**Robotic lawn mower with charging dock and garage**

**Who needs it**
- Owners of small gardens who want the lawn kept short without mowing it.
- A DIY chain sells it under its own label and renews its range each year. Its customers already own the chain's 20 V tool packs, and its stores handle returns and spare parts.

**Volume**
- 50,000 sets a year.

**What it must do**
- Mow 250 m² completely every two days, on one pack, by daylight.
- Climb and cross slopes of 25%.
- Cutting height set by hand from 35 to 50 mm or wider, in steps of 10 mm or finer.
- Need no wire or beacons laid in the garden.
- Enter its dock, charge and leave unaided.
- Stand under cover while docked, with battery and controls still within reach.

**Limits**
- Mower: 650 mm long, 520 mm wide, 330 mm high, 12.5 kg.
- Garage: 800 mm wide, 1,000 mm deep, and 600 mm high over the mower.
- Whole set: 20 kg.
- The cover takes 100 N, pressed down on the middle of its front edge.

**Environment and safety**
- Outdoors all season: sun, rain, wet grass, hose. IP55.
- IEC 60335-2-107. Blades at rest within 2 s of a lift or a press on the stop.

**Must fit**
- The chain's 20 V, 2.5 Ah pack: 78 × 54 × 120 mm, 0.42 kg, terminals at one end, removed without tools.
- Its outdoor adapter: 24 V, 2.5 A, three-pin M12 A plug.
- Its ground screws: 12 mm shank, 22 mm head.

**Service**
- Blades changed with one hand tool.

**Shop and suppliers**
- We make garden machines, with a toolroom, machining, plastics, fabrication and assembly. Regular suppliers cover castings, forgings, pressings, turned parts, extrusions, sintered parts, rubber, blow-moulded and thermoformed parts, springs, electronics and motors.

# The design

**What the lawn asks**

I start with the slope. I estimate the mower at 11.1 kg, so 109 N. On 25% (14°) gravity pulls back with 26 N, and turf adds some 16 N of rolling drag. I want two driven wheels and a free caster, because then the mower turns on the spot. A steered axle on the same 326 mm wheelbase, turned 40°, still needs a radius of 326/tan 40° = 390 mm, which is clumsy in a small garden.

The cutter is 180 mm wide. At 0.35 m/s that sweeps 0.063 m² a second. With every motor at its rated current the pack gives about 9 A, so 2.5 Ah lasts 17 minutes and covers about 63 m², or 50 m² after overlap. Five runs make just 250 m², without turns and trips to the dock, so I plan six. A 1.5 A charger needs a little over two hours each time, so six take some 14 hours of the two days.

**A stack that sets the wheel size**

For the cutter I compare a rigid bar with small swinging blades. A 180 × 40 × 2 mm steel bar at 2,800 rpm stores about 13 J, and a stone or a foot gets all of it. A 35 × 18 × 0.7 mm blade weighs 2.9 g and carries 0.7 J, and it folds back. So three hardened stainless blades swing on a glass-filled nylon disc, driven directly by a 62 mm, 80 W motor. A shield rides with them. Its rim reaches 8 mm below the blades, and grass enters through a comb of slots at the front.

At the highest cut, 60 mm, the shield's top is 84.5 mm above the ground, so the tub's floor lies at 86.5 mm. The wheel motors have a 21 mm radius. With the floor's 4 mm wall and 1 mm of air, a motor in line with its wheel sits at 112.5 mm, and that is the wheel's radius. A 150 mm wheel would put the motor 32 mm below the floor, or need an offset gear stage with its own sealed case.

Each wheel needs 42 N × 0.1125 m / 2 = 2.4 N m on the slope. The gearmotor, 169:1, gives 4.5 N m rated and 8 N m peak at 30 rpm. Its hexagon floats in the socket of a separate spindle, so the gearbox carries torque only. Two 6001 bearings take the wheel. Half the mower's weight with a threefold bump is 163 N. The wheel's middle is 28 mm from the inner bearing and the bearings are 8 mm apart, so the outer one carries 163 × 28/8 = 570 N, against a static rating of about 2.4 kN.

**Setting the height from a sealed tub**

The motor hangs in a cup that slides on one rod, and a second rod only keeps it from turning. A bellows closes the opening. A dial turns a ramp cam by 10° per millimetre, 300° in all, with a detent every 5 mm from 30 to 60 mm. The cup's finger merely rests on the ramp, so the cutter can rise over a molehill. The finger is 43 mm from the guide rod and the bushes' centres are 59 mm apart, so the ramp lifts the cup without jamming at any friction below 59/(2 × 43) = 0.69. To sink again by its own weight, which hangs 64 mm from the rod, it needs a friction below 59/(2 × 64) = 0.46.

**Finding the way, and stopping**

With no wire allowed, the mower needs position and sight. A satellite receiver alone doesn't see a toy on the grass, and a camera alone loses its place on a plain lawn. I use both: the camera in a pod at the front, the antenna at the rear with open sky, and one computing module on an aluminium spreader.

The red button stands on four springs with its two switch pins in the middle, so as drawn it trips wherever it is pressed: at an edge the pins sink 1.03 mm and need 0.9. Moulding tolerances can use up the difference, so the button needs more travel. Each switch clears its own latch: one brakes the motors, the other removes the gate supply. When the rear is lifted, a spring drops the caster by 4 mm and a magnet leaves its sensors. Two ground sensors, one beside each drive wheel, notice when the nose or a side is lifted. Disc, blades and rotor have an inertia of about 4 × 10⁻⁴ kg m², so braking at 0.27 N m takes 4 × 10⁻⁴ × 293 / 0.27 = 0.4 s.

**Dock and roof**

The mower drives nose first on to a studded plate and over a tongue with a brass strip on each side. A fixed tongue would have to push the mower's nose across against the grip of its tyres. Mine swings 4° each way on a pin, which takes up about 3 mm at the socket's throat before the nose has to move.

The tower behind the tongue only drains. Varnish on its board would leave the plugs' pins bare, so the leads are soldered on, and a soft polyamide jacket is moulded round board and joints, 3 mm deep over the face and 2 mm behind and round the edges. Only the four screw seats stay bare, and they carry no copper; the heads of the two 5 mm lamps stand out of the face. An IP67 plug joins the board's supply lead to the socket, whose back is potted, and resin covers the joints on the tongue's strips.

A fixed roof this low would keep the rain off, but the battery must rise 105 mm to leave its bay, and then only about 50 mm is left above it for a hand. Raised to the full 600 mm, it would let slanting rain in. So the roof hinges between two posts and stands 13° past upright when open, where ball plungers hold it. Two wire stays stop it when shut, about 100 mm above the docked mower. Pressed with 100 N at the front edge, 738 mm from the hinge, it also carries 5 N m of its own weight. The stays pass 105 mm above the hinge, so each pulls (74 + 5)/(2 × 0.105) = 375 N. The 100 N acts 431 mm ahead of the feet, so each foot's rear ground screws must hold about 60 N; their grip in soft lawn isn't shown and has to be tested.

**Making 50,000 of each**

At this volume every housing piece earns a mould, so bosses, ribs, hinges and screw seats come free with the shape, and walls need draft and even thickness.
- ASA for cover, hood, nose, antenna housing and tower, which stand in the sun.
- PP for skirt, guard, dock plate, posts, feet and roof, which get knocked; I order it, like the glass-filled kind, in a UV-stabilised grade.
- Glass-filled PP for tub and wheels. The wheel takes an overmoulded TPE tyre.
- The bearing housings are die-cast aluminium, with the seat turned afterwards.
- Spindles, caster stem and axle are cold headed; fork, blades and contacts are stamped.

Motors, bearings, shaft seals, bellows, camera, receiver, ground sensors, stays and screws are bought.

**Leads, assembly, service**

The cutter's lead has a loop for its 30 mm of travel. Leads to the cover are 150 mm longer than their route, so their plugs can be reached with the cover lifted. The tub is filled first: the drives from its sides, the caster from below, and cam, cutter, sensors and boards from above. The front housing's leads are plugged in while the tub is open. The finished cover, with a foam seal in its groove, then goes down and takes ten screws from below, and guard, shield, disc and wheels follow. Blades come off with a 2.5 mm hex key. A wheel comes off with one screw under its cap, and the spindle with its bearings after a seal and a circlip.

**Check against the brief**

- 250 m² in two days: met on paper but for the edges, to be tested on a real lawn. Along walls a strip at least 78 mm wide is left standing; does the buyer accept that as complete?
- 25% slope: torque met, 2.4 of 4.5 N m. Grip to be tested: climbing, the front wheels carry about 65 N and need a friction of up to 42/65 = 0.65. Crossing isn't shown: the caster takes no side load, so the drive wheels' side grip, steering and tipping have to be worked out.
- Cutting height: met, 30 to 60 mm in 5 mm steps.
- No wire or beacons: met by layout; reception under trees to be tested.
- Docking unaided: to be tested.
- Cover: missed in wind, until the roof has its latch. Battery and controls: met with the roof open.
- Mower size: met, 580 × 455 × 289 mm of 650 × 520 × 330. Mass: met by estimate, 11.1 of 12.5 kg.
- Garage: met, 714 × 822 × 515 mm shut, of 800 × 1,000 × 600, and 910 mm deep with the roof open, when it reaches 1.1 m high. I have to ask the buyer whether the 600 mm holds then too.
- Whole set: met by estimate, 16.6 of 20 kg.
- 100 N on the roof: to be tested, and warm, because each of the roof's moulded lugs has to hold a stay's 375 N on a 4 mm pin. That is up to 19 N/mm² on 2.5 mm walls, near the yield of warm PP, so they must be thickened first.
- IP55: to be tested. Tub, battery bay and panel are sealed; the dock's tower only drains, but the board, joints and plug in it are sealed.
- IEC 60335-2-107: to be tested. Blade stop: 0.4 s calculated, to be tested.
- Pack: met, in a 78.6 × 54.6 mm bay. Adapter: met, by a three-pin M12 A socket. Ground screws: met, by 14 mm holes in 25 mm cups. Blades with one tool: met.

Some weak spots stay open. At the 60 mm cut the cutter can float up only 1 mm before it meets its stop; ending the dial at 50 mm would leave 11. The cut ends about 78 mm inside the right wheel's outer face, so edges need a trimmer. There is no parking brake: shorted windings and gearing hold the mower, after a press on the stop only the gearing, and it may creep on a slope, so the drives need a brake. The tongue's strips are always live at 24 V, so the dock board needs a switch that waits for the mower. No sensor detects rain; does the buyer want one? Only its weight, about 14 N on 0.4 m², keeps the roof shut, so a gust of some 8 m/s could lift it. That one is the gravest: before release the roof needs a latch that holds it both shut and open, or wind from behind could throw it down on a hand at the battery. The storm load on latch and posts has to be worked out first. The model doesn't have this latch yet.

design.py (build123d, millimetres) builds the pieces and their assembly, and ends with product, the parts list, where each made piece names the folder of its shop programs. Part 1 of 4:

FILE: design.py
"""Robotic lawn mower with its charging dock and folding garage."""

import math
from functools import cache
from itertools import pairwise

from build123d import *
from build123d import SkipClean

# x is the mower's right, y its heading, z up; the drive axle lies over the origin.
# Outlines are lists of corners (u, v) or (u, v, radius); HALF outlines are mirrored about the centre line.

SHELL = 4  # tub, cover, skirt, wheels and garage
WALL = 3  # dock plate and mechanism
THIN = 2.5  # small mouldings
DRAFT = 1
CORE_DRAFT = 0.6  # ribs, bosses and bores
SHUT_OFF = 5  # edges along which a mould's halves shut on each other
CORNER, ROOT = 1.2, 0.6  # inside radii: between walls, and at the roots of ribs and bosses
RIB = 2
BOSS, PILOT, CLEAR = 8, 3.2, 4.3  # for 3.9 thread-forming screws
SMALL_BOSS, SMALL_PILOT, SMALL_CLEAR = 6, 2.4, 3.2  # for 2.9 thread-forming screws
M6_CLEAR, WASHER = 6.6, 1.6
PIN_SEAT = 3.92  # for 4 mm pins
INSERT_HOLES = {4: 5.6, 6: 8}  # for heat-set inserts, by their thread
BOARD = 1.6
GROMMET = 15  # its hole lets the plugs through
FAR = 900  # cuts right through

# Body
AXLE_Z, TRACK = 125, 408
TUB_FLOOR, TUB_RIM, DECK, HOOD_TOP, CONSOLE_TOP = 99, 221, 229, 253, 258
TUB_HALF = [(62, -354, 14), (157, -223, 25), (157, 58, 20)]
COVER_HALF = [(68, -361, 14), (174, -215, 22), (174, 68, 6)]
COVER_HEM = [(-400, 150), (-149, 150), (-149, 158), (-185, 190), (-400, 190)]  # cut from its lower edge
COVER_LOW = 158
COVER_SCREWS, TOWER_TOP = [(137, 38), (139, -70), (137, -205), (100, -268), (48, -334)], 200
SKIRT_SCREWS = [(143, -140, 0), (119, -243, -36), (74, -305, -36), (24, -341, -90)]  # place and heading of each tab
GUARD_SCREWS = [(40, 42), (112, 31)]
HOUSING_SCREW, CHARGE_LEAD = (75, 108), (118, 146)
HOOD_SCREWS = [(143, -125), (140, -5), (-135, -5), (-128, -47), (-52, -47), (-12, -75), (60, -207)]
NOSE_SCREWS = [(165.5, 56), (165.5, -44), (165.5, -65)]
FENDER_WALL, FENDER_WINDOW = (171.3, -71, 52), (12, 8.5)  # its x, and from where to where; width and height
LOCATOR, LOCATOR_HEIGHT, LOCATOR_PLAY = 4.5, 3, 0.3  # pegs and collars that place a moulding for its screws
POD_GATE, ANTENNA_GATE = (0, 62), (0, -20)
POD_PEGS, ANTENNA_PEGS = [(-12, 58), (12, 58)], [(-22, -12), (22, -12)]
DECK_GROMMETS = [(26, -130), (0, 10)]  # panel and camera leads
VENT = (90, -20)  # a membrane under the hood lets the sealed tub breathe
SKIRT_HEM, SKIRT_KNEE, SKIRT_LEDGE, WAIST = 66, 131, 155, 159
SKIRT_REACH = {SKIRT_HEM: (85, 62, 51), SKIRT_KNEE: (81, 58, 42), SKIRT_LEDGE: (36, 20, 6)}  # beyond the tub: corner, side, rear
SKIRT_END = [(-111, 50), (-111, 68), (-119, 94), (-124, 102), (-130, 180), (100, 180), (100, 50)]
SKIRT_SEAM = [(88, -430), (88, -359), (58, -338.5), (0, 0)]
SKIRT_TEETH = [(0, -412), (33, -412), (61, -405), (82, -405), (104, -405)]
BULGE_WIDTH = 102
HOOD_PLAN = [(153, -145, 2), (153, 13, 4), (-153, 13, 4), (-153, -57, 2), (-32, -57, 3), (-21, -105, 10), (-21, -160, 3), (60, -145, 3)]
CONSOLE, HOOD_SLOT = (-12, 136, -217, -103, 18), (109, 242)
HOOD_SEAM, PRY_SLOT = (70, -23), (47, -25)
NOSE_HALF = [(150, -141, 0), (176, -118, 0), (212, -82, 4), (212, 80, 34), (128, 164, 28)]
NOSE_CREASE, NOSE_TOP, NOSE_BEND, NOSE_FALL, NOSE_VALLEY, NOSE_RIM = 173, 258, 55, 35, 233, 7
HOUSING_BACK, HOUSING_FRONT = 69.5, 159
HOUSING_ROWS = [(HOUSING_BACK, 174, 226), (100, 173, 207), (148, 137, 180), (HOUSING_FRONT, 116, 173)]  # y, half width, top
GUARD_HALF = [(126, 94, 5), (148, 111, 6), (192, 111, 8), (192, 133, 12), (154, 144, 30), (122, 163, 30)]
GUARD_HEM, GUARD_TEETH, GUARD_SLOT = 74, [0, 26, 52, 78, 104], (175, 84, 18, 6)
POD_WIDTH, POD_BACK = 79, -19
POD_RIDGE, POD_BROW, POD_CHIN = (88, 301), (140, 286), (127, 252)
POD_PORTS, POD_PORT = [(26, 237)], 5
POD_SCREWS, POD_BASE_SCREWS, POD_PILLARS = [(24, 0)], [(24, 42)], [(24, 84)]
LENS, CAMERA_FEET = (0, 266), [(11, 99)]
ANTENNA, ANTENNA_RADIUS, ANTENNA_FOOT, ANTENNA_SEAM, ANTENNA_TOP = (0, -298), 77, 58, 254, 286
ANTENNA_LOCK, ANTENNA_SEAT, ANTENNA_TAB = 238, -270, (52, 66, 243)
ANTENNA_LEAD_IN = (2.4, 20)  # length and angle in the cap's mouth, for its O-ring, ISO 3601-2

# Controls and battery
PANEL, PANEL_SIZE = (37, -158), 76
OVERLAY = 0.15  # the keys are pressed through this film
KEYS = [(11 + 17.3 * k, -180) for k in range(4)]
DISPLAY, DISPLAY_PANE = (37, -146), (56, 22, 3)
PANEL_BOARD = [(-1, -197), (77, -197), (77, -172), (117, -172), (117, -140), (77, -140), (77, -119), (-1, -119)]
PANEL_BOARD_TOP, PANEL_SCREWS = 244.5, [(4, -192), (72, -192), (4, -124), (72, -124), (112, -156)]
STOP, STOP_SIZE, STOP_TOP, STOP_TRAVEL = (101, -156), (40, 82), 269, 3
STOP_FLOOR, STOP_POST_PITCH, STOP_DRAIN = 254.5, (21, 54), 35
STOP_POSTS = [(STOP[0] + u * STOP_POST_PITCH[0] / 2, STOP[1] + v * STOP_POST_PITCH[1] / 2) for u in (-1, 1) for v in (-1, 1)]
SWITCH, SWITCH_PLUNGER, SWITCH_TOP, SWITCH_STROKE, SWITCH_PITCH = (12.8, 5.8, 6.5), 1.5, 10.1, 3.3, 7
STOP_PINS = [(STOP[0], STOP[1] + v * SWITCH_PITCH / 2) for v in (-1, 1)]
STOP_SWITCHES = [(x - SWITCH_PLUNGER, y) for x, y in STOP_PINS]
PANEL_GASKET, SWITCH_GASKET, PIN_HOLE = 3, 1.5, 3.4  # each foam is squeezed by a third
LID_PLAN, LID_TOP, LID_HINGE, LID_OPENS = (-149, -26, -221, -82, 20), 265, (-70, 250), 120
LID_ARMS, LID_ARM_WIDTH, LID_LUGS = [-131, -46], 22, (13.8, 25.8)
LATCH, LATCH_TRAVEL, CATCH_Y = (-92, -191), 4.5, -203
BAY, BAY_FLOOR, BAY_TOP, PACK = (-92, -129.5), 139, 244, (78, 54, 120)
BAY_RAILS, BAY_PLAY, BAY_RIM, BAY_GASKET, BATTERY_PAD = [-22, 22], 0.3, (2.2, 6.2), 4, (30, 20, 4)

# Drives
DRIVE_FACE, DRIVE_SCREWS = 164, (62, 28)
GEARBOX, WHEEL_MOTOR, GEAR_RATIO = (36, 48), (42, 55), 169
GEARBOX_CIRCLE, GEARBOX_HEX = 20.4, (8, 15)
HOUSING_BORE, HOUSING_GROOVE, BEARING_WIDTH = (28, 8, 35), (29.4, 1.3), 8
BEARINGS_END = HOUSING_BORE[1] + 2 * BEARING_WIDTH
SPINDLE, SPINDLE_START, SPINDLE_GROOVE, SPINDLE_COLLAR, SPINDLE_HEX, SPINDLE_THREAD = 12, 5.5, (11.5, 1.1), (16, 36), 10, 17
WHEEL_RADIUS, TYRE_RADIUS, RIM_RADIUS, FACE_RADIUS, WHEEL_WIDTH = 112.5, 103, 96, 91, 43
WHEEL_TEETH, WHEEL_TURNED = 27, 7
WHEEL_POCKET_DEPTH, WHEEL_SEAT = 8, 10.5
SPINDLE_END = TRACK / 2 - DRIVE_FACE + WHEEL_SEAT - 0.1  # the screw nips the hub by 0.1, and then bears on steel
WHEEL_POCKETS = [
    [(26, -11, 3), (33, -20.5, 3), (95, -20.5, 1), (95, 20.5, 1), (33, 20.5, 3), (26, 11, 3)],
    [(-26, 11, 2.5), (-95, 5.5, 1), (-95, -5.5, 1), (-26, -11, 2.5)],
    [(-36, 15.8, 2.5), (-67, 69.5, 1), (-97, 45, 1), (-97, 11, 1)],
    [(-36, -15.8, 2.5), (-97, -11, 1), (-97, -45, 1), (-67, -69.5, 1)],
]
CASTER, CASTER_TRAIL, CASTER_RADIUS, CASTER_DROP = (0, -326), 20, 37.5, 4
CASTER_AXLE_Z = AXLE_Z - WHEEL_RADIUS + CASTER_RADIUS
CASTER_HANGS = 0.05 + CASTER_DROP  # off the ground, it has dropped on to its clip
FORK_SHEET, FORK_INSIDE, FORK_TOP, FORK_CROWN = 2.5, 62, 92, 28
CASTER_TOWER, CASTER_BOSS, STEM, STEM_TOP = 135, 20, 10, 146
CASTER_SIDE, CASTER_PIN, FORK_HOLES = 29.5, 8, (8.25, 8.1)  # the knurled neck of the axle is pressed into the first
AXLE_BUSH_SEAT = (CASTER_PIN + 2, 9.5)
STEM_GROOVE, AXLE_GROOVE = CASTER_TOWER + 1 + CASTER_DROP, -FORK_INSIDE - 2 * FORK_SHEET - 0.6

# Cutter and its height; drawn at a 50 mm cut
CUTTER, CUT_WIDTH, CUT_LOW, CUT_DRAWN, CUT_HIGH = (58, -164), 180, 30, 50, 60
DISC_Z, DISC_RADIUS, BLADE_CIRCLE, BLADE = 63.5, 76, 65, (35, 18, 0.7)
BLADE_HOLE, BLADE_BEVEL = 5.2, 20
HUB_FLANGE, HUB_BOSS, HUB_SPIGOT, HUB_SCREWS = (44, 6), (18, 13), (16, 3), 32
CUTTER_MOTOR, CUTTER_SHAFT, CUTTER_JOURNAL, MOTOR_CIRCLE, MOTOR_GASKET = (62, 64), 8, 10, 44, 0.6
PARALLEL_KEY_B = 2  # width
PARALLEL_KEY_H = 2  # height
PARALLEL_KEY_L = 10  # length over the round ends
PARALLEL_KEY_CHAMFER = 0.2  # chamfer of the long edges
KEY_SEAT, KEYWAY, KEY_Z = CUTTER_SHAFT / 2 - 1.2, CUTTER_SHAFT / 2 + 1, 73  # floors in shaft and hub, DIN 6885
SHIELD_HEM, SHIELD_COMB = DISC_Z - 9, (7, 8, 13)  # width, angle and number of the slots
CUP_FLOOR, CUP_FLANGE, CUP_RADIUS = 87, 176, 38
WELL, WELL_TOP, WELL_SCREWS = 41, 110, 57
BELLOWS_COLLARS, BELLOWS_BAND, BELLOWS_WALL, BEAD = [(43.4, WELL_TOP + WALL + 4), (39.5, CUP_FLANGE - 6)], 8, 1.5, 0.7  # radius and level
ROD, ROD_CIRCLE, ROD_ANGLES, ROD_FOOT, ROD_PILLAR, ROD_LENGTH = 8, 64, (50, 180), 104, 115, 120
ROD_FLOAT = 2  # in the cover's slot
GUIDE = (136, 203)
RODS = [(CUTTER[0] + ROD_CIRCLE * math.cos(math.radians(a)), CUTTER[1] + ROD_CIRCLE * math.sin(math.radians(a))) for a in ROD_ANGLES]
DIAL, DIAL_RADIUS, DIAL_TOP, DIAL_PER_MM = (58, -76), 30, 270, 10
DIAL_RANGE = ((CUT_LOW - CUT_DRAWN) * DIAL_PER_MM, (CUT_HIGH - CUT_DRAWN) * DIAL_PER_MM)
DIAL_SHAFT, SHAFT_FOOT, SHAFT_LENGTH, SHAFT_FLAT, SHAFT_PIN, SHAFT_CLIP = 8, 135, 112, (3, 17.5), 51, 78
SHAFT_SEAL = (5.8, 86, 88)  # the groove of its O-ring
CAM_Z, CAM_RADIUS, CAM_RAMP, CAM_STOP = 146, 27, 173, 35
DETENT_CIRCLE, DETENT_BALL, DETENT_HOLE, DETENT_STEP, DETENT_SEAT = 18, 6, 4.8, 50, 125
DETENT = (DIAL[0], DIAL[1] + DETENT_CIRCLE)
DETENT_Z = CAM_Z - math.sqrt(DETENT_BALL**2 - DETENT_HOLE**2) / 2

# Electrics
MAIN_BOARD, MAIN_BOARD_AT, MAIN_BOARD_HOLES = (250, 80), (0, 7, 156), [(x, y) for x in (-102, -32, 102) for y in (-35, 35)]
MOTOR_PLUGS, MOTOR_PLUG_Y = {"left": -74, "cutter": -4, "right": 62}, -31
MAIN_PLUGS = {"battery": (-113, -16), "charge": (117, 24), "lift": (-86, 34), "module": (-70, 34), "panel": (-49, 34), "left ground": (-115, 22), "right ground": (113, -33)}
PANEL_PLUG, LIFT_PLUG, DOCK_PLUGS = DECK_GROMMETS[0], (12, 7), [(-42, -12), (42, -12)]
LIFT_BOARD, LIFT_BOARD_AT, LIFT_BOARD_HOLES = (56, 30), (0, -319, 152), [(-22, 7), (22, 7)]
GROUND_SENSOR_AT, GROUND_SENSOR, GROUND_SENSOR_SEAT, GROUND_SENSOR_SCREWS = (118, -70), 12, 112, 24
SENSOR_GLAND = (15.2, 4.2, 1.6, 20)  # bore and depth, and the length and angle of the lead-in, ISO 3601-2
MODULE_AT, MODULE, MODULE_HOLES, SPREADER = (-33, -246, 118), (84, 62), (72, 50), (110, 80, 3)
GROUND_PLANE, GROUND_PLANE_Z, GROUND_PLANE_SCREWS = (110, 0.6), 258, 45
SOCKET_Z, SOCKET_BACK, SOCKET_MOUTH, SOCKET_SCREW = 132, 104, (84, 32), 52
SOCKET_THROAT = (22.3, 143)  # half width, and where it lies
CONTACT_SHEET, CONTACT_WIDTH, CONTACT_ROOT, CONTACT_SCREW = 0.4, 12, 26.5, 36
CONTACT_LEGS, CONTACT_BENDS, CONTACT_RADIUS = (14, 29, 10), (72.5, 47.5), 1.2
CONTACT_HOLE = CONTACT_LEGS[0] - CONTACT_SCREW + CONTACT_ROOT + 1.4
LEAF_ROOT, LEAF_BENDS = (CONTACT_LEGS[0] + 1.6, 0, 2.2), 11  # where a contact flexes, and how far

# Coil springs: wire, outside, coils, free and fitted length
STOP_SPRING = (0.6, 9.5, 4, 17, 12)
CASTER_SPRING = (1.2, 21.5, 2, 13, TUB_FLOOR - FORK_TOP + CASTER_HANGS)
TONGUE_SPRING = (0.7, 7, 8, 28, 22)
LATCH_SPRING = (0.5, 5.4, 9, 21, 16)
DETENT_SPRING = (0.7, 5.6, 10, 24, DETENT_Z - 2.1 - DETENT_SEAT)  # the ball sits in its end

# Dock and garage, about their own centre line; the mower is heading for the tongue
STATION = Location((10, -4.5, 0), (0, 0, 1.2))
PLATE_TOP, STUD_HEIGHT, PLATFORM_TOP = 10, 2.5, 22
PLATE_HALF = [(276, -104, 66), (276, 513, 10), (196, 513, 5), (196, 645, 18)]
PLATFORM_HALF = [(112, 424, 40), (165, 461, 30), (268, 461, 6), (268, 511, 6), (194, 511, 6), (194, 643, 17)]
PLATFORM_RECESS = [(136, 457, 35), (136, 523, 1)]
LANE_HALF = [(76, -100, 3), (76, 440, 3)]
PLATE_ANCHORS = [(222, -39), (222, 276)]
PLATFORM_ANCHORS = [(225, 491), (140, 619)]
ANCHOR_HOLE, ANCHOR_CUP = 14, 25  # for ground screws
STUD, STUD_ACROSS, STUD_ALONG, STUD_FIRST = 4, 11.5, 12.7, (86, -83.4)
PLATE_RIB_PITCH = 62

TOWER_FRONT, TOWER_SEAM, TOWER_BACK = 531, 536, 579
TOWER_HALF = [(137, PLATFORM_TOP, 3), (128, 251, 18)]
TOWER_SCREWS = [(110, 228), (112, 62)]
TOWER_BOLT = (80, 558)
TOWER_VENTS, TOWER_VENT = [(559, 49.5), (559, 55), (559, 60.5)], (11, 2.8, 1)
VENT_FRAME, VENT_FLOOR = ((558, 55), 18, 20, 2), 134.7
TOWER_BROW, TOWER_TOE = 7, 6
TOWER_POCKET = [(5, 40, 4), (121, 40, 4), (118, 146, 4), (54, 146, 3), (54, 103, 8), (5, 103, 4)]
TOWER_WINDOW = [(14, 168, 5), (25, 179, 5), (25, 214, 8)]
TONGUE_Z, TONGUE_TIP, TONGUE_ROOT, TONGUE_BOSS = 132, 437, 503, 517
TONGUE_WIDTH, TONGUE_THICK, TONGUE_COLLAR, CARRIER = 42, 12, (50, 15, 485), (66, 24)
TONGUE_PIVOT, TONGUE_BACK, TONGUE_WING, TONGUE_SWING = 521.5, 529, 38, 4
TONGUE_PIN, TONGUE_PIN_END = 40, TONGUE_Z + 19.4  # its length, and the floor of its seat
TONGUE_SPRINGS = [(x, TONGUE_Z) for x in (34.3, -34.3)]  # they centre it
STRIP_SHEET, STRIP_WIDTH, STRIP_SUNK, STRIP_LEGS, STRIP_BENDS = 0.8, 4, 0.35, (83.4, 6.5, 4.5), (29.7, 149.7)
STRIP_HOOK = (14.8, 443)
DOCK_BOARD, DOCK_BOARD_AT, DOCK_BOARD_HOLES = (120, 60), (0, 562, 191), (104, 44)
DOCK_JACKET = (2, 2, 3, 9)  # its depth round the board, behind it and over its face, and the level at which the leads enter
DOCK_LAMP = 9  # each side of the middle
JACK_AT, JACK_THREAD, JACK_TAIL = (-60, 100), 16, 19  # an M12 socket, IEC 61076-2-101

FOOT_PLAN = [(283, 298, 8), (328, 298, 18), (357, 322, 18), (357, 668, 18), (338, 691, 18), (215, 691, 22), (215, 600, 6), (283, 600, 6)]
FOOT_RIM, FOOT_TOP, PEDESTAL_TOP, PEDESTAL_OUT = 17, 35, 62, 301
FOOT_ANCHORS = [(309, 350), (309, 462), (319, 660), (264, 662)]
POST_IN, POST_OUT, POST_LEAN = 224, 290, 4.2
POST_SEAT_Z, POST_SEAT_SLOPE = 63, 16
POST_HEAD, POST_HEAD_RADIUS = (624.5, 489), 25.5
POST_BASE = [(524, 50), (622, 50)]  # front and rear edge
POST_POCKETS = [
    [(545, 93, 12), (614, 93, 12), (623, 225, 12), (562, 201, 12)],
    [(564, 214, 12), (625, 240, 12), (629, 330, 12), (585, 358, 12)],
    [(588, 372, 12), (631, 345, 12), (637, 464, 5), (604, 466, 5)],
]
POST_BOLTS, POST_BOLT_X = [564, 592], 254
POST_PEGS, POST_PEG = [(240, 543), (240, 610)], 8
POST_WINDOW = [(548, 55, 2), (604, 55, 2), (602, 122, 10), (556, 122, 10)]
POST_CATCH = [(560, 385, 1), (583, 400, 4), (597, 408, 4), (612.4, 409, 5), (612.4, 427, 6), (560, 427, 1)]
CATCH_DEPTH, CATCH_SOCKET = 8, ((607.2, 418), 9, 1.8)
POST_NOTCH = [(560, 336, 1), (585, 336, 5), (577, 356, 2), (560, 356, 1)]
BRACE_HALF = [(118, 281, 22), (175, 219, 22), (POST_IN, 219, 0), (POST_IN, 338, 0)]
BRACE_FRONT, BRACE_BACK = 597, 626
BRACE_SCREWS, BRACE_SCREW_SEAT = [(613, 284), (611, 246)], 272

ROOF_PIVOT, ROOF_PITCH, ROOF_OPENS = (605, 376), 3, 100
ROOF = Location((0, *ROOF_PIVOT), (-ROOF_PITCH, 0, 0))  # the roof's sizes are taken from its pivot
ROOF_HALF = [(186, -739, 3), (264, -627, 24), (264, -202, 30), (219, -162, 22), (219, 13, 4)]
ROOF_TOP, ROOF_CREASE, ROOF_CROWN, ROOF_FALL, ROOF_RIM = 32, 186, 4, 22, 17
ROOF_EAR = [(-88, 20), (-72, 1), (-66, 1), (-56, -20), (20, -20), (20, 20)]
ROOF_RIBS_X = [-300, -196, -120, -40, 40, 120, 196, 300]
ROOF_RIBS_Y = [-760, -660, -565, -470, -375, -280, -205, -105, 30]
ROOF_STUB, ROOF_SLIT, ROOF_KNEES, ROOF_BRIDGE = (-41, -9), (-30.5, 3.5, 4), [-52, -41, -22, -12], 209
PLUNGER, PLUNGER_NOSE = (10, 13, 6, 2), POST_IN + CATCH_DEPTH - 0.5  # diameter, length, ball and stroke
LUG_AT, LUG_GAP, LUG_WIDTH, LUG_HEIGHT = (155, -612), 10, 54, 19
LUG_PIN_Z = ROOF_TOP + 11
STAY_SLOT, STAY, STAY_BALL = ((242, 482), 7, 14, 3.4), 2, 8


# Features


def spot(axis, u, v, level):
    """A point of an outline that lies across the axis: (x, y) along z, (y, z) along x, (x, z) along y."""
    return Vector({"z": (u, v, level), "x": (level, u, v), "y": (u, level, v)}[axis])


def both(half):
    """The whole of an outline or a pattern, from its right half."""
    return [*half, *[(-p[0], *p[1:]) for p in reversed(half) if p[0]]]


def flipped(points):
    return [(-p[0], *p[1:]) for p in points]


def span(u0, u1, v0, v1, radius=0):
    return [(u0, v0, radius), (u1, v0, radius), (u1, v1, radius), (u0, v1, radius)]


def pad(centre, width, length, radius=0):
    return span(centre[0] - width / 2, centre[0] + width / 2, centre[1] - length / 2, centre[1] + length / 2, radius)


def grid(centre, width, length):
    return [p[:2] for p in pad(centre, width, length)]


def polar(radius, angle, centre=(0, 0)):
    return (centre[0] + radius * math.cos(math.radians(angle)), centre[1] + radius * math.sin(math.radians(angle)))


def circle_of(count, radius, first=0, centre=(0, 0)):
    return [polar(radius, first + 360 * k / count, centre) for k in range(count)]


def hexagon(flats):
    return circle_of(6, flats / math.sqrt(3))


def turned(points, angle, centre=(0, 0)):
    return [(*polar(math.hypot(*p[:2]), math.degrees(math.atan2(p[1], p[0])) + angle, centre), *p[2:]) for p in points]


def slope(angle):
    return math.tan(math.radians(angle))


def inset(points, by):
    """The outline moved inward: by one distance, or by one for each side (side k leaves corner k)."""
    count = len(points)
    by = by if isinstance(by, list) else [by] * count
    corners = [Vector(*p[:2]) for p in points]
    sense = math.copysign(1, sum(corners[k - 1].cross(corners[k]).Z for k in range(count)))
    moved = []
    for k, corner in enumerate(corners):
        a, b = (corner - corners[k - 1]).normalized(), (corners[(k + 1) % count] - corner).normalized()
        bend = a.cross(b).Z * sense
        radius = points[k][2] if len(points[k]) > 2 else 0
        new = corner + (b * by[k - 1] - a * by[k]) / bend
        moved.append((new.X, new.Y, radius and max(radius - math.copysign(1, bend) * min(by[k - 1], by[k]), 0.5)))
    return moved


def eased(points):
    """The outline with no corner too tight for a rounded root to run through."""
    return [(x, y, max(radius, 2)) for x, y, radius in points]


def outline(points, level, axis="z"):
    """The sketch of an outline with its corners rounded."""
    corners = [spot(axis, *p[:2], level) for p in points]
    turns = []
    for k, corner in enumerate(corners):
        a, b = (corners[k - 1] - corner).normalized(), (corners[(k + 1) % len(corners)] - corner).normalized()
        radius, half = points[k][2] if len(points[k]) > 2 else 0, math.acos(a.dot(b)) / 2
        reach = radius / math.tan(half)
        turns.append((corner + a * reach, corner + (a + b).normalized() * (radius / math.sin(half) - radius), corner + b * reach))
    edges = []
    for k, (start, middle, end) in enumerate(turns):
        edges.append(Edge.make_line(turns[k - 1][2], start))
        if (end - start).length > 1e-6:
            edges.append(Edge.make_three_point_arc(start, middle, end))
    return Face(Wire(edges))


def exact(face):
    """A lofted face as a true plane or cone, where it is one."""
    arcs = face.edges().filter_by(GeomType.CIRCLE)
    if face.geom_type != GeomType.BSPLINE:
        return face
    if not arcs:
        corners = [edge @ 0 for edge in face.outer_wire().order_edges()]
        warp = (corners[1] - corners[0]).cross(corners[2] - corners[0]).normalized().dot(corners[3] - corners[0])
        return Face(Wire.make_polygon(corners)) if abs(warp) < 1e-6 else face
    a, b = arcs
    if (a.arc_center - b.arc_center).cross(a.normal()).length > 1e-6 or abs(a.length / a.radius - b.length / b.radius) > 1e-6:
        return face
    ruling = Edge.make_line(a @ 0, min(b @ 0, b @ 1, key=lambda p: (p - a @ 0).length))
    return Face.revolve(ruling, math.degrees(a.length / a.radius), Axis(a.arc_center, (a @ 0 - a.arc_center).cross(a % 0)))


def tiers(rows, axis="z", mode=Mode.ADD, at=Location()):
    """Lofts straight from outline to outline; rows are (level, outline)."""
    lofted = loft([outline(points, level, axis) for level, points in rows], ruled=True, clean=False, mode=Mode.PRIVATE)
    solid = at * Solid(Shell([exact(face) for face in lofted.faces()])).fix()
    if mode != Mode.PRIVATE:
        add(solid, mode=mode)
    return solid


def block(points, start, end, draft=DRAFT, axis="z", mode=Mode.ADD, at=Location()):
    """Extrudes an outline from start to end, narrowing by the draft."""
    if draft:
        return tiers([(start, points), (end, inset(points, abs(end - start) * slope(draft)))], axis, mode, at)
    way = (at * Location(spot(axis, 0, 0, end - start))).position - at.position
    return extrude(at * outline(points, start, axis), amount=way.length, dir=way.normalized(), mode=mode)


def pocket(points, start, end, draft=DRAFT, axis="z", at=Location()):
    return block(points, start, end, draft, axis, Mode.SUBTRACT, at)


def pegs(places, start, end, diameter, draft=CORE_DRAFT, axis="z", mode=Mode.ADD):
    """A round boss at each place, narrowing from start to end by the draft."""
    height, foot = abs(end - start), (Align.CENTER, Align.CENTER, Align.MIN)
    with Locations(*[Plane(spot(axis, *p[:2], start), z_dir=spot(axis, 0, 0, end - start)) for p in places]):
        if draft:
            Cone(diameter / 2, diameter / 2 - height * slope(draft), height, align=foot, mode=mode)
        else:
            Cylinder(diameter / 2, height, align=foot, mode=mode)


def holes(places, start, end, diameter, draft=0, axis="z"):
    pegs(places, start, end, diameter, draft, axis, Mode.SUBTRACT)


def pilots(places, start, end, small=False, axis="z"):
    """Cored holes for thread-forming screws."""
    holes(places, start, end, SMALL_PILOT if small else PILOT, CORE_DRAFT, axis)


def bosses(places, root, tip, small=False, axis="z", depth=14):
    """Bosses for thread-forming screws, with their pilot holes."""
    height = abs(tip - root)
    pegs(places, tip, root, SMALL_BOSS if small else BOSS, -CORE_DRAFT, axis)
    pilots(places, tip, tip + math.copysign(min(depth, height - 0.5), root - tip), small, axis)


def ribs(lines, root, tip, thick=RIB, axis="z", mode=Mode.ADD):
    """A rib along each line ((u, v), (u, v)); thick at its tip, and drafted to its root."""
    blades = []
    for a, b in lines:
        length, angle = math.dist(a, b), math.degrees(math.atan2(b[1] - a[1], b[0] - a[0]))
        plan = turned(span(0, length, -thick / 2, thick / 2), angle, a)
        blades.append(block(plan, tip, root, -CORE_DRAFT, axis, Mode.PRIVATE))
    add(blades, mode=mode)


def lathe(profile, centre=(0, 0), axis="z", mode=Mode.ADD):
    """Revolves a profile of corners (radius, level) about the axis through centre."""
    seat = Plane(spot(axis, *centre, 0), x_dir=spot(axis, 1, 0, 0), z_dir=spot(axis, 0, 0, 1))
    return revolve(seat * outline(profile, 0, "y"), Axis(seat.origin, seat.z_dir), mode=mode)


def round_off(builder, level, radius, axis=Axis.Z):
    """Rounds the edges that lie at one level."""
    fillet(builder.edges().filter_by(lambda e: all(abs((e @ t).dot(axis.direction) - level) < 0.01 for t in (0, 0.5, 1))), radius)


def round_roots(builder, level, rise, radius, axis="z", where=lambda middle: True):
    """Rounds the inside corners in which walls, ribs and bosses rise (1) or hang (-1) from the face at one level."""
    way, faces = spot(axis, 0, 0, rise), builder.faces()
    floors = [face for face in faces if face.geom_type == GeomType.PLANE and face.normal_at().dot(way) > 0.9999 and abs(face.center().dot(way) - level * rise) < 0.01]
    walls = {edge: face for face in faces if face.center().dot(way) > level * rise + 0.01 for edge in face.edges()}
    fillet([edge for face in floors for edge in face.edges() if edge in walls and walls[edge].normal_at(edge @ 0.5).dot(way) < 0.5 and where(edge @ 0.5)], radius)


def round_between(builder, first, second, radius):
    """Rounds the edges between two sets of faces, each named by the least and the most that it is tilted from looking up."""
    a, b = ({edge for face in builder.faces() if low <= face.normal_at().get_angle(Vector(0, 0, 1)) <= high for edge in face.edges()} for low, high in (first, second))
    fillet([edge for edge in builder.edges() if edge in a and edge in b], radius)


def mirrored(piece):
    with BuildPart() as other:
        add(piece)
        mirror(about=Plane.YZ, mode=Mode.REPLACE)
    return other.part


# Mower body


def moved(places, by):
    return [(p[0] + by[0], p[1] + by[1]) for p in places]


def tub_plan(level):
    return inset(both(TUB_HALF), (TUB_RIM - level) * slope(DRAFT))


def pillars(places, top, diameter, bore, depth, core):
    """Posts on the tub's floor, bored from above and cored from below."""
    pegs(places, top, TUB_FLOOR + SHELL, diameter, -CORE_DRAFT)
    holes(places, top, top - depth, bore)
    if core and top - depth - THIN > TUB_FLOOR + 2:
        holes(places, top - depth - THIN, TUB_FLOOR - 1, core, -CORE_DRAFT)


def sensor_screws():
    return both(moved(circle_of(2, GROUND_SENSOR_SCREWS / 2, 90), GROUND_SENSOR_AT))


def plain_tub():
    floor, towers = TUB_FLOOR + SHELL, both(COVER_SCREWS)
    tabs = both([p[:2] for p in SKIRT_SCREWS] + GUARD_SCREWS)
    with BuildPart() as tub:
        tiers([(TUB_FLOOR, tub_plan(TUB_FLOOR)), (TUB_RIM, tub_plan(TUB_RIM))])
        tiers([(floor, inset(tub_plan(floor), SHELL)), (TUB_RIM, inset(tub_plan(TUB_RIM), SHELL))], mode=Mode.SUBTRACT)
        round_roots(tub, floor, 1, SHELL / 2)
        # floor ribs
        ribs([((-153, y), (153, y)) for y in (-44, -104)] + [((-146.5, -230), (146.5, -230)), ((-100.5, -294), (100.5, -294)), ((-23, -350), (-23, 54)), ((25, -44), (25, 54))], floor, floor + 8, 2.2)
        # cutter well, guide rods, cam and detent
        seat = BELLOWS_COLLARS[0][0]
        pegs([CUTTER], WELL_TOP, floor, 2 * seat + 9.5, -CORE_DRAFT)
        lathe([(0, TUB_FLOOR), (WELL, TUB_FLOOR), (WELL + 0.1, floor), (seat + 0.15, floor), (seat + 0.2, WELL_TOP - 3.2), (seat + 1.98, WELL_TOP - 3.2), (seat + 2.02, WELL_TOP - 0.8), (seat + 2.5, WELL_TOP), (0, WELL_TOP)], CUTTER, mode=Mode.SUBTRACT)
        pillars(circle_of(3, WELL_SCREWS, 0, CUTTER), WELL_TOP, 7, SMALL_PILOT, 8, 0)
        pillars(RODS, ROD_PILLAR, 13.5, ROD - 0.08, ROD_PILLAR - ROD_FOOT, 0)
        pillars([DIAL], CAM_Z, 14, DIAL_SHAFT + 0.2, CAM_Z - SHAFT_FOOT + 1, 8.6)
        pillars([DETENT], CAM_Z - 0.5, 11.5, DETENT_BALL + 0.3, CAM_Z - 0.5 - DETENT_SEAT, 6.5)
        ribs([((0, -349.5), (0, -294)), ((-23, CASTER[1]), (23, CASTER[1]))], floor, floor + 18)
        pegs([CASTER], CASTER_TOWER, floor, CASTER_BOSS, -CORE_DRAFT)
        holes([CASTER], TUB_FLOOR, CASTER_TOWER, STEM + 2)
        # seats of the ground sensors
        sensors = both([GROUND_SENSOR_AT])
        gland, depth, lead_in, angle = SENSOR_GLAND
        pegs(sensors, GROUND_SENSOR_SEAT, floor, GROUND_SENSOR + 7.5, -CORE_DRAFT)
        holes(sensors, GROUND_SENSOR_SEAT, TUB_FLOOR, GROUND_SENSOR + 0.5, CORE_DRAFT)
        mouth, top = gland / 2 + lead_in * slope(angle), GROUND_SENSOR_SEAT
        for at in sensors:
            lathe([(0, top - depth), (gland / 2, top - depth), (gland / 2, top - lead_in, 1), (mouth, top), (0, top)], at, mode=Mode.SUBTRACT)
        pillars(sensor_screws(), GROUND_SENSOR_SEAT, 6.5, SMALL_PILOT, 8, 0)
        # boards and screws
        pillars(moved(MAIN_BOARD_HOLES, MAIN_BOARD_AT), MAIN_BOARD_AT[2], 7.5, SMALL_PILOT, 10, 4)
        pillars(moved(LIFT_BOARD_HOLES, LIFT_BOARD_AT), LIFT_BOARD_AT[2], 7.5, SMALL_PILOT, 10, 4)
        pillars(grid(MODULE_AT, *MODULE_HOLES), MODULE_AT[2], 7, SMALL_PILOT, 15, 0)
        pegs(tabs, TUB_FLOOR + 16, floor, BOSS, -CORE_DRAFT)
        pilots(tabs, TUB_FLOOR, TUB_FLOOR + 14)
        pegs(towers, TOWER_TOP, floor, 14.5, -CORE_DRAFT)
        holes(towers, TOWER_TOP - WALL, TUB_FLOOR - 1, 9.5, -CORE_DRAFT)
        holes(towers, TOWER_TOP, TOWER_TOP - WALL, CLEAR)
        round_roots(tub, floor, 1, ROOT)
        # the cam's stop
        ribs([((DIAL[0] + CAM_STOP, -104), (DIAL[0] + CAM_STOP, -44))], floor, CAM_Z - 4)
        pillars([polar(CAM_STOP, 0, DIAL)], CAM_Z + 5, 7, 3.5, 14, 3.5)
    return tub.part


def make_tub():
    with BuildPart() as tub:
        add(plain_tub())
        # drive seats and the front housing's bosses, formed by slides
        for side in (1, -1):
            pegs([(0, AXLE_Z)], side * DRIVE_FACE, side * 154, 49.8, -CORE_DRAFT, "x")
            holes([(0, AXLE_Z)], side * DRIVE_FACE, side * 150, 43, axis="x")
            holes([(0, AXLE_Z)], side * DRIVE_FACE, side * (DRIVE_FACE - 2.6), 46, axis="x")
            bosses(grid((0, AXLE_Z), *DRIVE_SCREWS), side * 153.3, side * DRIVE_FACE, axis="x", depth=10.2)
        bosses(both([HOUSING_SCREW]), 55, HOUSING_BACK + LOCATOR_HEIGHT, axis="y", depth=16)
        holes([CHARGE_LEAD], 50, 60, GROMMET, axis="y")
    return tub.part


def make_rim_seal():
    rim = both(TUB_HALF)
    with BuildPart() as seal:
        block(inset(rim, -0.5), TUB_RIM - 1.6, DECK - SHELL, 0)  # the rim squeezes it by 29 %
        pocket(inset(rim, SHELL + 0.5), TUB_RIM - 3, DECK, 0)
    return seal.part


def bay_plan(out=0):
    return inset(pad(BAY, *PACK[:2], 7), -out - BAY_PLAY)


def collars(places, height):
    """Sockets on the deck, each with a lead-in, for the bosses of what stands there."""
    bore = BOSS + LOCATOR_PLAY
    pegs(places, DECK, DECK + height, bore + 4.2)
    holes(places, DECK, DECK + height, bore, -CORE_DRAFT)
    holes(places, DECK + height, DECK + height - 1, bore + 1.4, 35)


def fender_window():
    return pad((NOSE_SCREWS[1][1], DECK + 0.5 + FENDER_WINDOW[1] / 2), *FENDER_WINDOW, 1)


def rod_slot(centre, more):
    """So much wider than a guide rod, and longer along the line from rod to rod."""
    return turned(pad((0, 0), ROD + ROD_FLOAT + more, ROD + more, (ROD + more) / 2 - 0.2), sum(ROD_ANGLES) / 2 - 90, centre)


def make_cover():
    plan, rim, under = both(COVER_HALF), both(TUB_HALF), DECK - SHELL
    lugs = [x + side * along for x, side in zip(LID_ARMS, (1, -1)) for along in LID_LUGS]
    with BuildPart() as groove:
        block(inset(rim, -3), under, under - 10, CORE_DRAFT)
        pocket(span(-FAR, FAR, -FAR, -338), DECK, DECK - 20, -DRAFT)
        pocket(inset(rim, -1), under, under - 10, -CORE_DRAFT)
        block(inset(rim, SHELL + 1), under, under - 10, CORE_DRAFT)
        pocket(inset(rim, SHELL + 3), under, under - 10, -CORE_DRAFT)
    with BuildPart() as cover:
        block(plan, DECK, COVER_LOW, -DRAFT)
        round_off(cover, DECK, 1.2)
        pocket(inset(plan, SHELL), under, COVER_LOW, -DRAFT)
        round_roots(cover, under, -1, SHELL / 4)
        pocket(COVER_HEM, -FAR, FAR, 0, "x")
        add(groove.part)  # for the rim seal
        for side in (1, -1):
            # seam and tab of the antenna's seat
            inner, outer, top = ANTENNA_TAB
            ribs([((side * outer, ANTENNA_SEAT), (side * 131, ANTENNA_SEAT))], DECK + 1, DECK - 0.6, 0.9, mode=Mode.SUBTRACT)
            block(pad((side * (inner + outer) / 2, ANTENNA_SEAT + 1.5), outer - inner, 3, 1), DECK, top)
            x, start, end = FENDER_WALL
            ribs([((side * x, start), (side * x, end))], DECK, 245, THIN)
            pocket(fender_window(), side * (x - 2), side * (x + 2), 0, "x")
        collars(both(NOSE_SCREWS[:1]), 10.5)
        collars([HOOD_SCREWS[1], HOOD_SCREWS[2], *both(POD_SCREWS)], LOCATOR_HEIGHT)
        pegs(POD_PEGS + moved(ANTENNA_PEGS, ANTENNA), DECK, DECK + LOCATOR_HEIGHT, LOCATOR, 10)
        # battery bay with the pack's rails
        block(bay_plan(THIN), BAY_FLOOR - THIN, DECK, -CORE_DRAFT)
        block(bay_plan(BAY_RIM[1]), DECK, BAY_TOP, CORE_DRAFT)
        pocket(bay_plan(), BAY_FLOOR, BAY_TOP, -CORE_DRAFT)
        round_roots(cover, BAY_FLOOR, 1, CORNER)
        round_off(cover, BAY_FLOOR - THIN, CORNER + THIN)
        for level, rise in ((under, -1), (DECK, 1)):
            round_roots(cover, level, rise, CORNER, where=lambda p: abs(p.X - BAY[0]) < PACK[0] / 2 + 8 and abs(p.Y - BAY[1]) < PACK[1] / 2 + 8)
        ribs([((BAY[0] + x, BAY[1] + PACK[1] / 2 - 4), (BAY[0] + x, BAY[1] + PACK[1] / 2 + 1.8)) for x in BAY_RAILS], BAY_FLOOR, BAY_FLOOR + 70, 2.2)
        pocket(pad(BAY, 36.4, 12.4, 1), BAY_FLOOR, BAY_FLOOR - THIN, 0)
        bosses([(BAY[0] + x, BAY[1]) for x in (-25, 25)], BAY_FLOOR - THIN, BAY_FLOOR - 11, True)
        # the lid's hinge and catch
        for x in lugs:
            tiers([(DECK, pad((x, LID_HINGE[0]), 4.4, 13)), (LID_HINGE[1] + 5, pad((x, LID_HINGE[0]), 3.8, 9))])
            holes([LID_HINGE], x - 3, x + 3, PIN_SEAT, axis="x")
        block(pad((LATCH[0], CATCH_Y - 1.5), 26, 3.6), DECK, LID_TOP - 5, CORE_DRAFT)
        pocket(span(LATCH[0] - 8, LATCH[0] + 8, LID_TOP - 13.6, LID_TOP - 8.8), CATCH_Y - 5, CATCH_Y + 2, 0, "y")
        # bosses and holes
        bosses(both(COVER_SCREWS), under, TOWER_TOP, depth=26)
        pegs(RODS[:1], DECK - 14, under, 13, -CORE_DRAFT)
        holes(RODS[:1], DECK - 14, under, ROD + 0.2)
        block(rod_slot(RODS[1], 5), DECK - 14, under, -CORE_DRAFT)  # the second rod lies in a slot that points at the first
        pocket(rod_slot(RODS[1], 0.2), under, DECK - 14, -CORE_DRAFT)
        pegs([DIAL], SHAFT_FOOT + SHAFT_CLIP + 1.4, under, 15, -CORE_DRAFT)
        holes([DIAL], DECK, DECK - 20, DIAL_SHAFT + 0.2)
        holes([DIAL], SHAFT_FOOT + SHAFT_CLIP + 1.4, SHAFT_FOOT + SHAFT_CLIP + 4, DIAL_SHAFT + 1.8, 20)  # leads the shaft's O-ring in
        round_roots(cover, under, -1, 0.5, where=lambda p: all(math.dist((p.X, p.Y), rod) > ROD / 2 + ROD_FLOAT for rod in RODS))
        round_roots(cover, DECK, 1, ROOT, where=lambda p: abs(p.X) < 160 and all(math.dist((p.X, p.Y), at) > BOSS / 2 + 1 for at in HOOD_SCREWS + both(POD_SCREWS) + POD_PEGS + moved(ANTENNA_PEGS, ANTENNA)))
        holes([POD_GATE, *moved([ANTENNA_GATE], ANTENNA)], DECK, DECK - 0.8, 9, 45)  # room for the stumps of two sprues
        holes(HOOD_SCREWS + both(NOSE_SCREWS + POD_SCREWS + POD_BASE_SCREWS) + circle_of(3, 35, 90, ANTENNA), DECK, under, CLEAR)
        holes([*DECK_GROMMETS, ANTENNA], DECK, under, GROMMET)
        holes([VENT], DECK, under, 8)
    return cover.part


def make_bay_gasket():
    with BuildPart() as gasket:
        block(bay_plan(BAY_RIM[1]), 0, BAY_GASKET, 0)  # the lid's rib squeezes it by 30 %
        pocket(bay_plan(BAY_RIM[0]), 0, BAY_GASKET, 0)
    return gasket.part


def skirt_plan(level, wall):
    corner, side, rear = SKIRT_REACH[level]
    plan = inset([(*p[:2], 0) for p in both(TUB_HALF)], [wall - d for d in (corner, side, 0, side, corner, rear)])
    radii = (20, 25) if level == SKIRT_LEDGE else (42, 35)
    return [(*p[:2], r and r - wall) for p, r in zip(plan, (*radii, 0, 0, *radii[::-1]))]

def skirt_form(wall):
    """The skirt's outside, or with a wall the room under it."""
    drop, corner = wall * 0.8, Location((*TUB_HALF[1][:2], 0), (0, 0, math.degrees(math.atan2(TUB_HALF[1][1] - TUB_HALF[0][1], TUB_HALF[1][0] - TUB_HALF[0][0]))))
    with BuildPart() as tray:
        block(inset(span(-135, -20, -78, -43, 8), -wall), 130 - wall, 170, -4, at=corner)
        pocket(span(-200, 50, -60, 60), 0, -40, 0, at=corner * Location((0, -42, 146 - wall), (20, 0, 0)))
        block(inset(span(187, 213, -246, -171, 6), -wall), 138 - wall, 170, -8)
    with BuildPart() as bulge:
        base = inset(span(-BULGE_WIDTH / 2 - 2, BULGE_WIDTH / 2 + 2, -412, -330, 14), [wall * k for k in (0.9, 0.65, 1, 0.65)])
        tiers([(SKIRT_HEM - wall, base), (175, inset(base, [10, 4, 0, 4]))])
        pocket([(-420, 141 - drop), (-340, 173 - drop), (-340, 200), (-420, 200)], -60, 60, 0, "x")
    with BuildPart() as form:
        ledge = inset([(*p[:2], r) for p, r in zip(both(TUB_HALF), (14, 25, 0, 0, 25, 14))], 3)
        tiers([(SKIRT_HEM - wall, skirt_plan(SKIRT_HEM, wall)), (SKIRT_KNEE - drop / 2, skirt_plan(SKIRT_KNEE, wall)), (SKIRT_LEDGE - wall, skirt_plan(SKIRT_LEDGE, wall / 3)), (WAIST - wall, ledge)])
        pocket([(-410, 107 - wall * 1.3), (-350, 163 - wall * 1.3), (-350, 200), (-410, 200)], -250, 250, 0, "x")
        add([tray.part, tray.part.mirror(Plane.YZ)], mode=Mode.SUBTRACT)
        add(bulge.part)
        pocket(inset(span(-40, 40, -393, -320, 9), -wall * 0.6), 147 - drop, 180, -5)
    return form.part


@cache
def whole_skirt():
    shelf = TUB_FLOOR - WALL
    with BuildPart() as room:
        add(skirt_form(SHELL))
        pocket(inset(tub_plan(shelf), -WALL - 0.3), shelf, 180, -DRAFT)
        ribs([((side * 150, y), (side * 225, y)) for side in (1, -1) for y in (-131, -160)], 170, shelf + 2, RIB, mode=Mode.SUBTRACT)
    with BuildPart() as skirt:
        add(skirt_form(0))
        add(room.part, mode=Mode.SUBTRACT)
        pocket(inset(tub_plan(TUB_FLOOR), -0.3), TUB_FLOOR, 180, -DRAFT)
        pocket(inset(tub_plan(TUB_FLOOR), 3), TUB_FLOOR, shelf, 0)
        pocket(SKIRT_END, -FAR, FAR, 0, "x")
        (x0, y0), (x1, y1) = SKIRT_SEAM[2], SKIRT_SEAM[1]  # the inner wall's ends lean towards the seam
        pocket(turned(span(0, 25, -6.4, 6.4), math.degrees(math.atan2(y1 - y0, x1 - x0)), (x0, y0)), shelf, WAIST + 1, SHUT_OFF)
        for x, y, heading in SKIRT_SCREWS:
            tab = turned(span(-7, 18 if heading == -36 else 12, -8, 8, 3), heading, (x, y))
            add([block(plan, shelf, TUB_FLOOR, 0, mode=Mode.PRIVATE) for plan in (tab, flipped(tab))])
        holes(both(SKIRT_SCREWS), shelf, TUB_FLOOR, CLEAR)
        for x, y in both(SKIRT_TEETH):
            block(span(x - 1.5, x + 1.5, y + 0.3, y + SHELL - 0.3), SKIRT_HEM, SKIRT_HEM - 6)
    return skirt.part


def make_skirt():
    with BuildPart() as skirt:
        add(whole_skirt())
        pocket([*SKIRT_SEAM, (FAR, 0), (FAR, -430)], 50, 180, -CORE_DRAFT)
    return skirt.part


def make_skirt_wing():
    with BuildPart() as wing:
        add(whole_skirt())
        pocket(inset([*SKIRT_SEAM, (-FAR, 0), (-FAR, -430)], 0.1), 50, 180, -CORE_DRAFT)
    return wing.part


def hood_base():
    """The hood's outline on the deck; its front corners sweep round into the nose."""
    base = inset(HOOD_PLAN, [-4.6, -48, -4.6, -0.6, -0.6, -0.6, -28, -28])
    return [(*p[:2], 40 if k in (1, 2) else p[2]) for k, p in enumerate(base)]


def hood_form(wall):
    console = inset(span(*CONSOLE), wall)
    base = inset(hood_base(), [wall * k for k in (1, 2, 1, 1, 1, 1, 1.4, 1.4)])
    top = inset(HOOD_PLAN, [wall * k for k in (0.9, 0.2, 0.9, 1, 1, 1, 0.3, 0.3)])
    base, top = eased(base), eased(top)
    with BuildPart() as plinth:
        tiers([(DECK, console), (HOOD_TOP + 0.5 - wall / 2, inset(console, 0.5)), (CONSOLE_TOP - wall, inset(console, 6 - wall / 2))])
        if wall == THIN:
            round_off(plinth, HOOD_TOP + 0.5 - wall / 2, 2 * CORNER)
        holes([DIAL], HOOD_TOP - wall, CONSOLE_TOP + 1, 2 * (DIAL_RADIUS + 8.5 + wall / 2), -35)
    with BuildPart() as form:
        tiers([(DECK, inset(base, -0.05)), (DECK + 1.2, base), (HOOD_TOP - wall, top)])
        if wall == THIN:
            round_off(form, HOOD_TOP - wall, CORNER)
        add(plinth.part)
        holes([DIAL], HOOD_TOP + 1, HOOD_TOP - 3 - wall, 2 * (DIAL_RADIUS + 0.7 + wall), DRAFT)
        pocket(inset(pad(STOP, STOP_SIZE[0] + 1, STOP_SIZE[1] + 1, 15.5), -wall), CONSOLE_TOP + 1, STOP_FLOOR - wall)
        if wall == THIN:
            round_off(form, CONSOLE_TOP - wall, CORNER)
    return form.part


def panel_room(out):
    return inset([(*p, 1) for p in PANEL_BOARD], -out)


def panel_wall(root):
    """With its gasket, this wall shuts the panel board in."""
    tip = DECK + PANEL_GASKET * 2 / 3
    with BuildPart() as wall:
        block(panel_room(3.4), tip, CONSOLE_TOP, -CORE_DRAFT)
        pocket(panel_room(1.2), tip, CONSOLE_TOP, CORE_DRAFT)
        block(panel_room(5), root, CONSOLE_TOP, 0)
        pocket(panel_room(0), root, CONSOLE_TOP, 0)
        round_roots(wall, root, -1, ROOT)
    return wall.part


def make_hood():
    under = CONSOLE_TOP - THIN
    with BuildPart() as room:
        add(panel_wall(STOP_FLOOR - THIN))
        block(pad((STOP[0] + 2, STOP[1]), *STOP_SIZE), STOP_FLOOR, DECK, 0, mode=Mode.INTERSECT)
        add(panel_wall(under))
        add(hood_form(THIN / 2), mode=Mode.INTERSECT)
    with BuildPart() as hood:
        add(hood_form(0))
        lathe([(DIAL_RADIUS + 1.5, HOOD_TOP), (DIAL_RADIUS + 8, HOOD_TOP), (DIAL_RADIUS + 7, HOOD_TOP + 0.9), (DIAL_RADIUS + 1.7, HOOD_TOP + 0.9)], DIAL)
        ticks = [(polar(DIAL_RADIUS + 2.5, a, DIAL), polar(DIAL_RADIUS + 6, a, DIAL)) for a in range(DIAL_RANGE[0], DIAL_RANGE[1] + 1, DETENT_STEP)]
        ribs(ticks, HOOD_TOP + 2, HOOD_TOP + 0.4, 1.1, mode=Mode.SUBTRACT)
        add(hood_form(THIN), mode=Mode.SUBTRACT)
        pocket(span(-POD_WIDTH / 2 - 0.4, POD_WIDTH / 2 + 0.4, POD_BACK - 0.4, 100, 1), DECK, HOOD_TOP + 1, -CORE_DRAFT)
        round_roots(hood, HOOD_TOP - 3, 1, ROOT)
        round_roots(hood, STOP_FLOOR, 1, 0.5)
        round_roots(hood, HOOD_TOP - THIN, -1, CORNER, where=lambda p: math.dist((p.X, p.Y), DIAL) < DIAL_RADIUS + 5)
        pocket(pad(PANEL, PANEL_SIZE + 0.6, PANEL_SIZE + 0.6, 12.3), CONSOLE_TOP, CONSOLE_TOP - 0.3, 0)
        pocket(pad(DISPLAY, *DISPLAY_PANE), CONSOLE_TOP, under, 0)
        holes(KEYS, CONSOLE_TOP, under, 14)
        holes(STOP_POSTS, CONSOLE_TOP, STOP_FLOOR - THIN, 7.6)
        holes(moved(circle_of(2, STOP_DRAIN, 90), STOP), CONSOLE_TOP, STOP_FLOOR - THIN, 4)
        block(pad(STOP, 7, SWITCH_PITCH + 7, 3), STOP_FLOOR, STOP_FLOOR + 1.2)  # a dam round the pins' holes
        holes(STOP_PINS, CONSOLE_TOP, STOP_FLOOR - THIN, PIN_HOLE)
        add(room.part)
        # seam and pry slots of the pod's plate
        x, y = HOOD_SEAM
        ribs([((-x, y), (x, y)), ((x, y - 0.4), (x, 14)), ((-x, y - 0.4), (-x, 14))], HOOD_TOP + 1, HOOD_TOP - 0.5, 0.8, mode=Mode.SUBTRACT)
        for at in both([PRY_SLOT]):
            pocket(pad(at, 7, 2.4, 0.6), HOOD_TOP, HOOD_TOP - 1.2)
        holes([DIAL], HOOD_TOP, HOOD_TOP - 7, 14)
        pocket(pad(HOOD_SLOT, 5, 10, 1), CONSOLE[2] - 1, CONSOLE[2] + 5, 0, "y")
        bosses(HOOD_SCREWS[:-1], HOOD_TOP - THIN + 0.5, DECK, depth=21)
        bosses(HOOD_SCREWS[-1:], under, DECK, depth=26)
        bosses(PANEL_SCREWS[:4], under, PANEL_BOARD_TOP, True)
        bosses(PANEL_SCREWS[4:], STOP_FLOOR - 1, PANEL_BOARD_TOP, True)
        round_roots(hood, HOOD_TOP - THIN, -1, ROOT, where=lambda p: any(math.dist((p.X, p.Y), at) < BOSS for at in HOOD_SCREWS))
    return hood.part


def make_panel_gasket():
    with BuildPart() as gasket:
        block(panel_room(4.6), 0, PANEL_GASKET, 0)
        pocket(panel_room(0), 0, PANEL_GASKET, 0)
    return gasket.part


def switch_gasket_plan():
    return pad((STOP_SWITCHES[0][0], STOP[1]), SWITCH[0], SWITCH[1] + SWITCH_PITCH, 1)


def make_switch_gasket():
    with BuildPart() as gasket:
        block(switch_gasket_plan(), 0, SWITCH_GASKET, 0)
        holes(STOP_PINS, 0, SWITCH_GASKET, 3)
    return gasket.part


def under_nose(drop):
    """All that lies under the nose's top, lowered by drop."""
    top, out = NOSE_TOP - drop, 225

    def side_view(z):
        return [(-160, 100, 0), (200, 100, 0), (200, z - (200 - NOSE_BEND) * slope(NOSE_FALL), 0), (NOSE_BEND, z, 45), (-160, z, 0)]

    edge = top - (out - NOSE_CREASE) * slope(6)
    with BuildPart() as space:
        tiers([(-out, side_view(edge)), (-NOSE_CREASE, side_view(top)), (NOSE_CREASE, side_view(top)), (out, side_view(edge))], "x")
        valley = both([(NOSE_CREASE + 1.5, -200, 0), (NOSE_CREASE + 1.5, 220, 0)])
        tiers([(top + 1, valley), (NOSE_VALLEY - drop, inset(valley, NOSE_TOP + 1 - NOSE_VALLEY))], mode=Mode.SUBTRACT)
    return space.part


def make_nose():
    plan = both(NOSE_HALF)
    with BuildPart() as room:
        block(inset(plan, WALL), NOSE_TOP + 1, 150, -DRAFT)
        add(under_nose(SHELL), mode=Mode.INTERSECT)
        round_between(room, (1, NOSE_FALL + 2), (44, 46), 2 * CORNER)
    with BuildPart() as posts:
        pegs(both(NOSE_SCREWS), DECK, NOSE_TOP, BOSS, -CORE_DRAFT)
        add(under_nose(1.5), mode=Mode.INTERSECT)
    with BuildPart() as nose:
        block(plan, NOSE_TOP + 1, 150, -DRAFT)
        add(under_nose(0), mode=Mode.INTERSECT)
        add(room.part, mode=Mode.SUBTRACT)
        add(under_nose(NOSE_RIM), mode=Mode.SUBTRACT)
        (x, y, radius) = hood_base()[1]
        pocket(both([(x + 0.1, -200, 0), (x + 0.1, y + 0.1, radius)]), DECK - 10, NOSE_TOP + 2, -3)
        pocket(span(-POD_WIDTH / 2 - 0.6, POD_WIDTH / 2 + 0.6, 0, 108, 3), 200, NOSE_TOP, -CORE_DRAFT)
        add(posts.part)
        pilots(both(NOSE_SCREWS), DECK, DECK + 16)
    return nose.part


def housing_form(wall):
    rows = [(y - wall * (0, 0.3, 0.6, 1)[k], inset(span(-x, x, TUB_FLOOR + (y - HOUSING_BACK) * slope(CORE_DRAFT), top, 10), wall)) for k, (y, x, top) in enumerate(HOUSING_ROWS)]
    with BuildPart() as cheeks:
        pegs([(84, 143)], -170, 170, 82 - 2 * wall, 0, "x")
        block(span(-166 + wall, 166 - wall, 90, 200), 100, 130, 2, "y", Mode.INTERSECT)
    with BuildPart() as form:
        tiers(rows, "y")
        add(cheeks.part)
    return form.part


def make_front_housing():
    inside, wells, (x, y) = HOUSING_FRONT - SHELL, both([HOUSING_SCREW]), SOCKET_THROAT
    with BuildPart() as cheek:  # two centre the dock's tongue between the contacts
        block([(41, HOUSING_FRONT), (x + 0.2, y + 1.5), (x, y), (x + 4.5, y), (41.4, inside), (46, inside), (46, HOUSING_FRONT)], SOCKET_Z - 15, SOCKET_Z + 15, 0)
        block(pad((0, SOCKET_Z), 100, 23), y, HOUSING_FRONT, CORE_DRAFT, "y", Mode.INTERSECT)
    with BuildPart() as housing:
        add(housing_form(0))
        add(housing_form(SHELL), mode=Mode.SUBTRACT)
        pegs(wells, HOUSING_BACK, inside, 13.5, -CORE_DRAFT, "y")
        holes(wells, HOUSING_BACK + LOCATOR_HEIGHT + WALL, HOUSING_FRONT, 9, -CORE_DRAFT, "y")
        holes(wells, HOUSING_BACK + LOCATOR_HEIGHT, HOUSING_BACK, BOSS + LOCATOR_PLAY, -10, "y")  # the tub's bosses enter here
        holes(wells, HOUSING_BACK, HOUSING_FRONT, CLEAR, axis="y")
        pocket(pad((0, SOCKET_Z), *SOCKET_MOUTH, 4), inside, HOUSING_FRONT, -10, "y")
        add([cheek.part, cheek.part.mirror(Plane.YZ)])
        bosses(both([(SOCKET_SCREW, SOCKET_Z)]), inside, inside - 12, axis="y")
    return housing.part


def guard_slot(x):
    return pad((x, GUARD_SLOT[1]), *GUARD_SLOT[2:], 2)


def plain_guard():
    plan, shelf = both(GUARD_HALF), TUB_FLOOR - WALL
    teeth, lean = both([(x, 159) for x in GUARD_TEETH]), [1, 1, 12, 4, 4, 0.4, 4, 4, 12, 1, 1, 1]
    with BuildPart() as guard:
        tiers([(GUARD_HEM, plan), (TUB_FLOOR, inset(plan, lean))])
        pegs(teeth, GUARD_HEM, shelf, 17, 14)
        tiers([(GUARD_HEM, inset(plan, SHELL)), (shelf, inset(plan, [SHELL + d * 0.9 for d in lean]))], mode=Mode.SUBTRACT)
        holes(teeth, GUARD_HEM, GUARD_HEM + 12, 10, 14)
        for x, _ in both([((a + b) / 2, 0) for a, b in pairwise(GUARD_TEETH)]):
            pocket([(x - 12, GUARD_HEM - 2), (x + 12, GUARD_HEM - 2), (x, GUARD_HEM + 13)], 150, 180, 0, "y")
        pocket(span(-121.5, 121.5, 80, 120), shelf, 40, -SHUT_OFF)
        block(span(-120, 120, 22, 104, 6), shelf, TUB_FLOOR, 0)  # reaches under the tub
        holes(both(GUARD_SCREWS), shelf, TUB_FLOOR, CLEAR)
        pegs(both(moved(MAIN_BOARD_HOLES[-1:], MAIN_BOARD_AT)), TUB_FLOOR, TUB_FLOOR + LOCATOR_HEIGHT, LOCATOR, 10)  # they enter two of the tub's cored pillars
        with BuildPart():
            block(both([(106, TUB_FLOOR), (94, 120), (56, 120), (48, 113)]), 159, 163, 0, "y")
            block(span(-120, 120, 159.3, 162.3), TUB_FLOOR, 121, CORE_DRAFT, mode=Mode.INTERSECT)
    return guard.part


def make_guard():
    with BuildPart() as guard:
        add(plain_guard())
        for side in (1, -1):
            pocket(guard_slot(side * GUARD_SLOT[0]), 125, 145, 0, "y")
    return guard.part
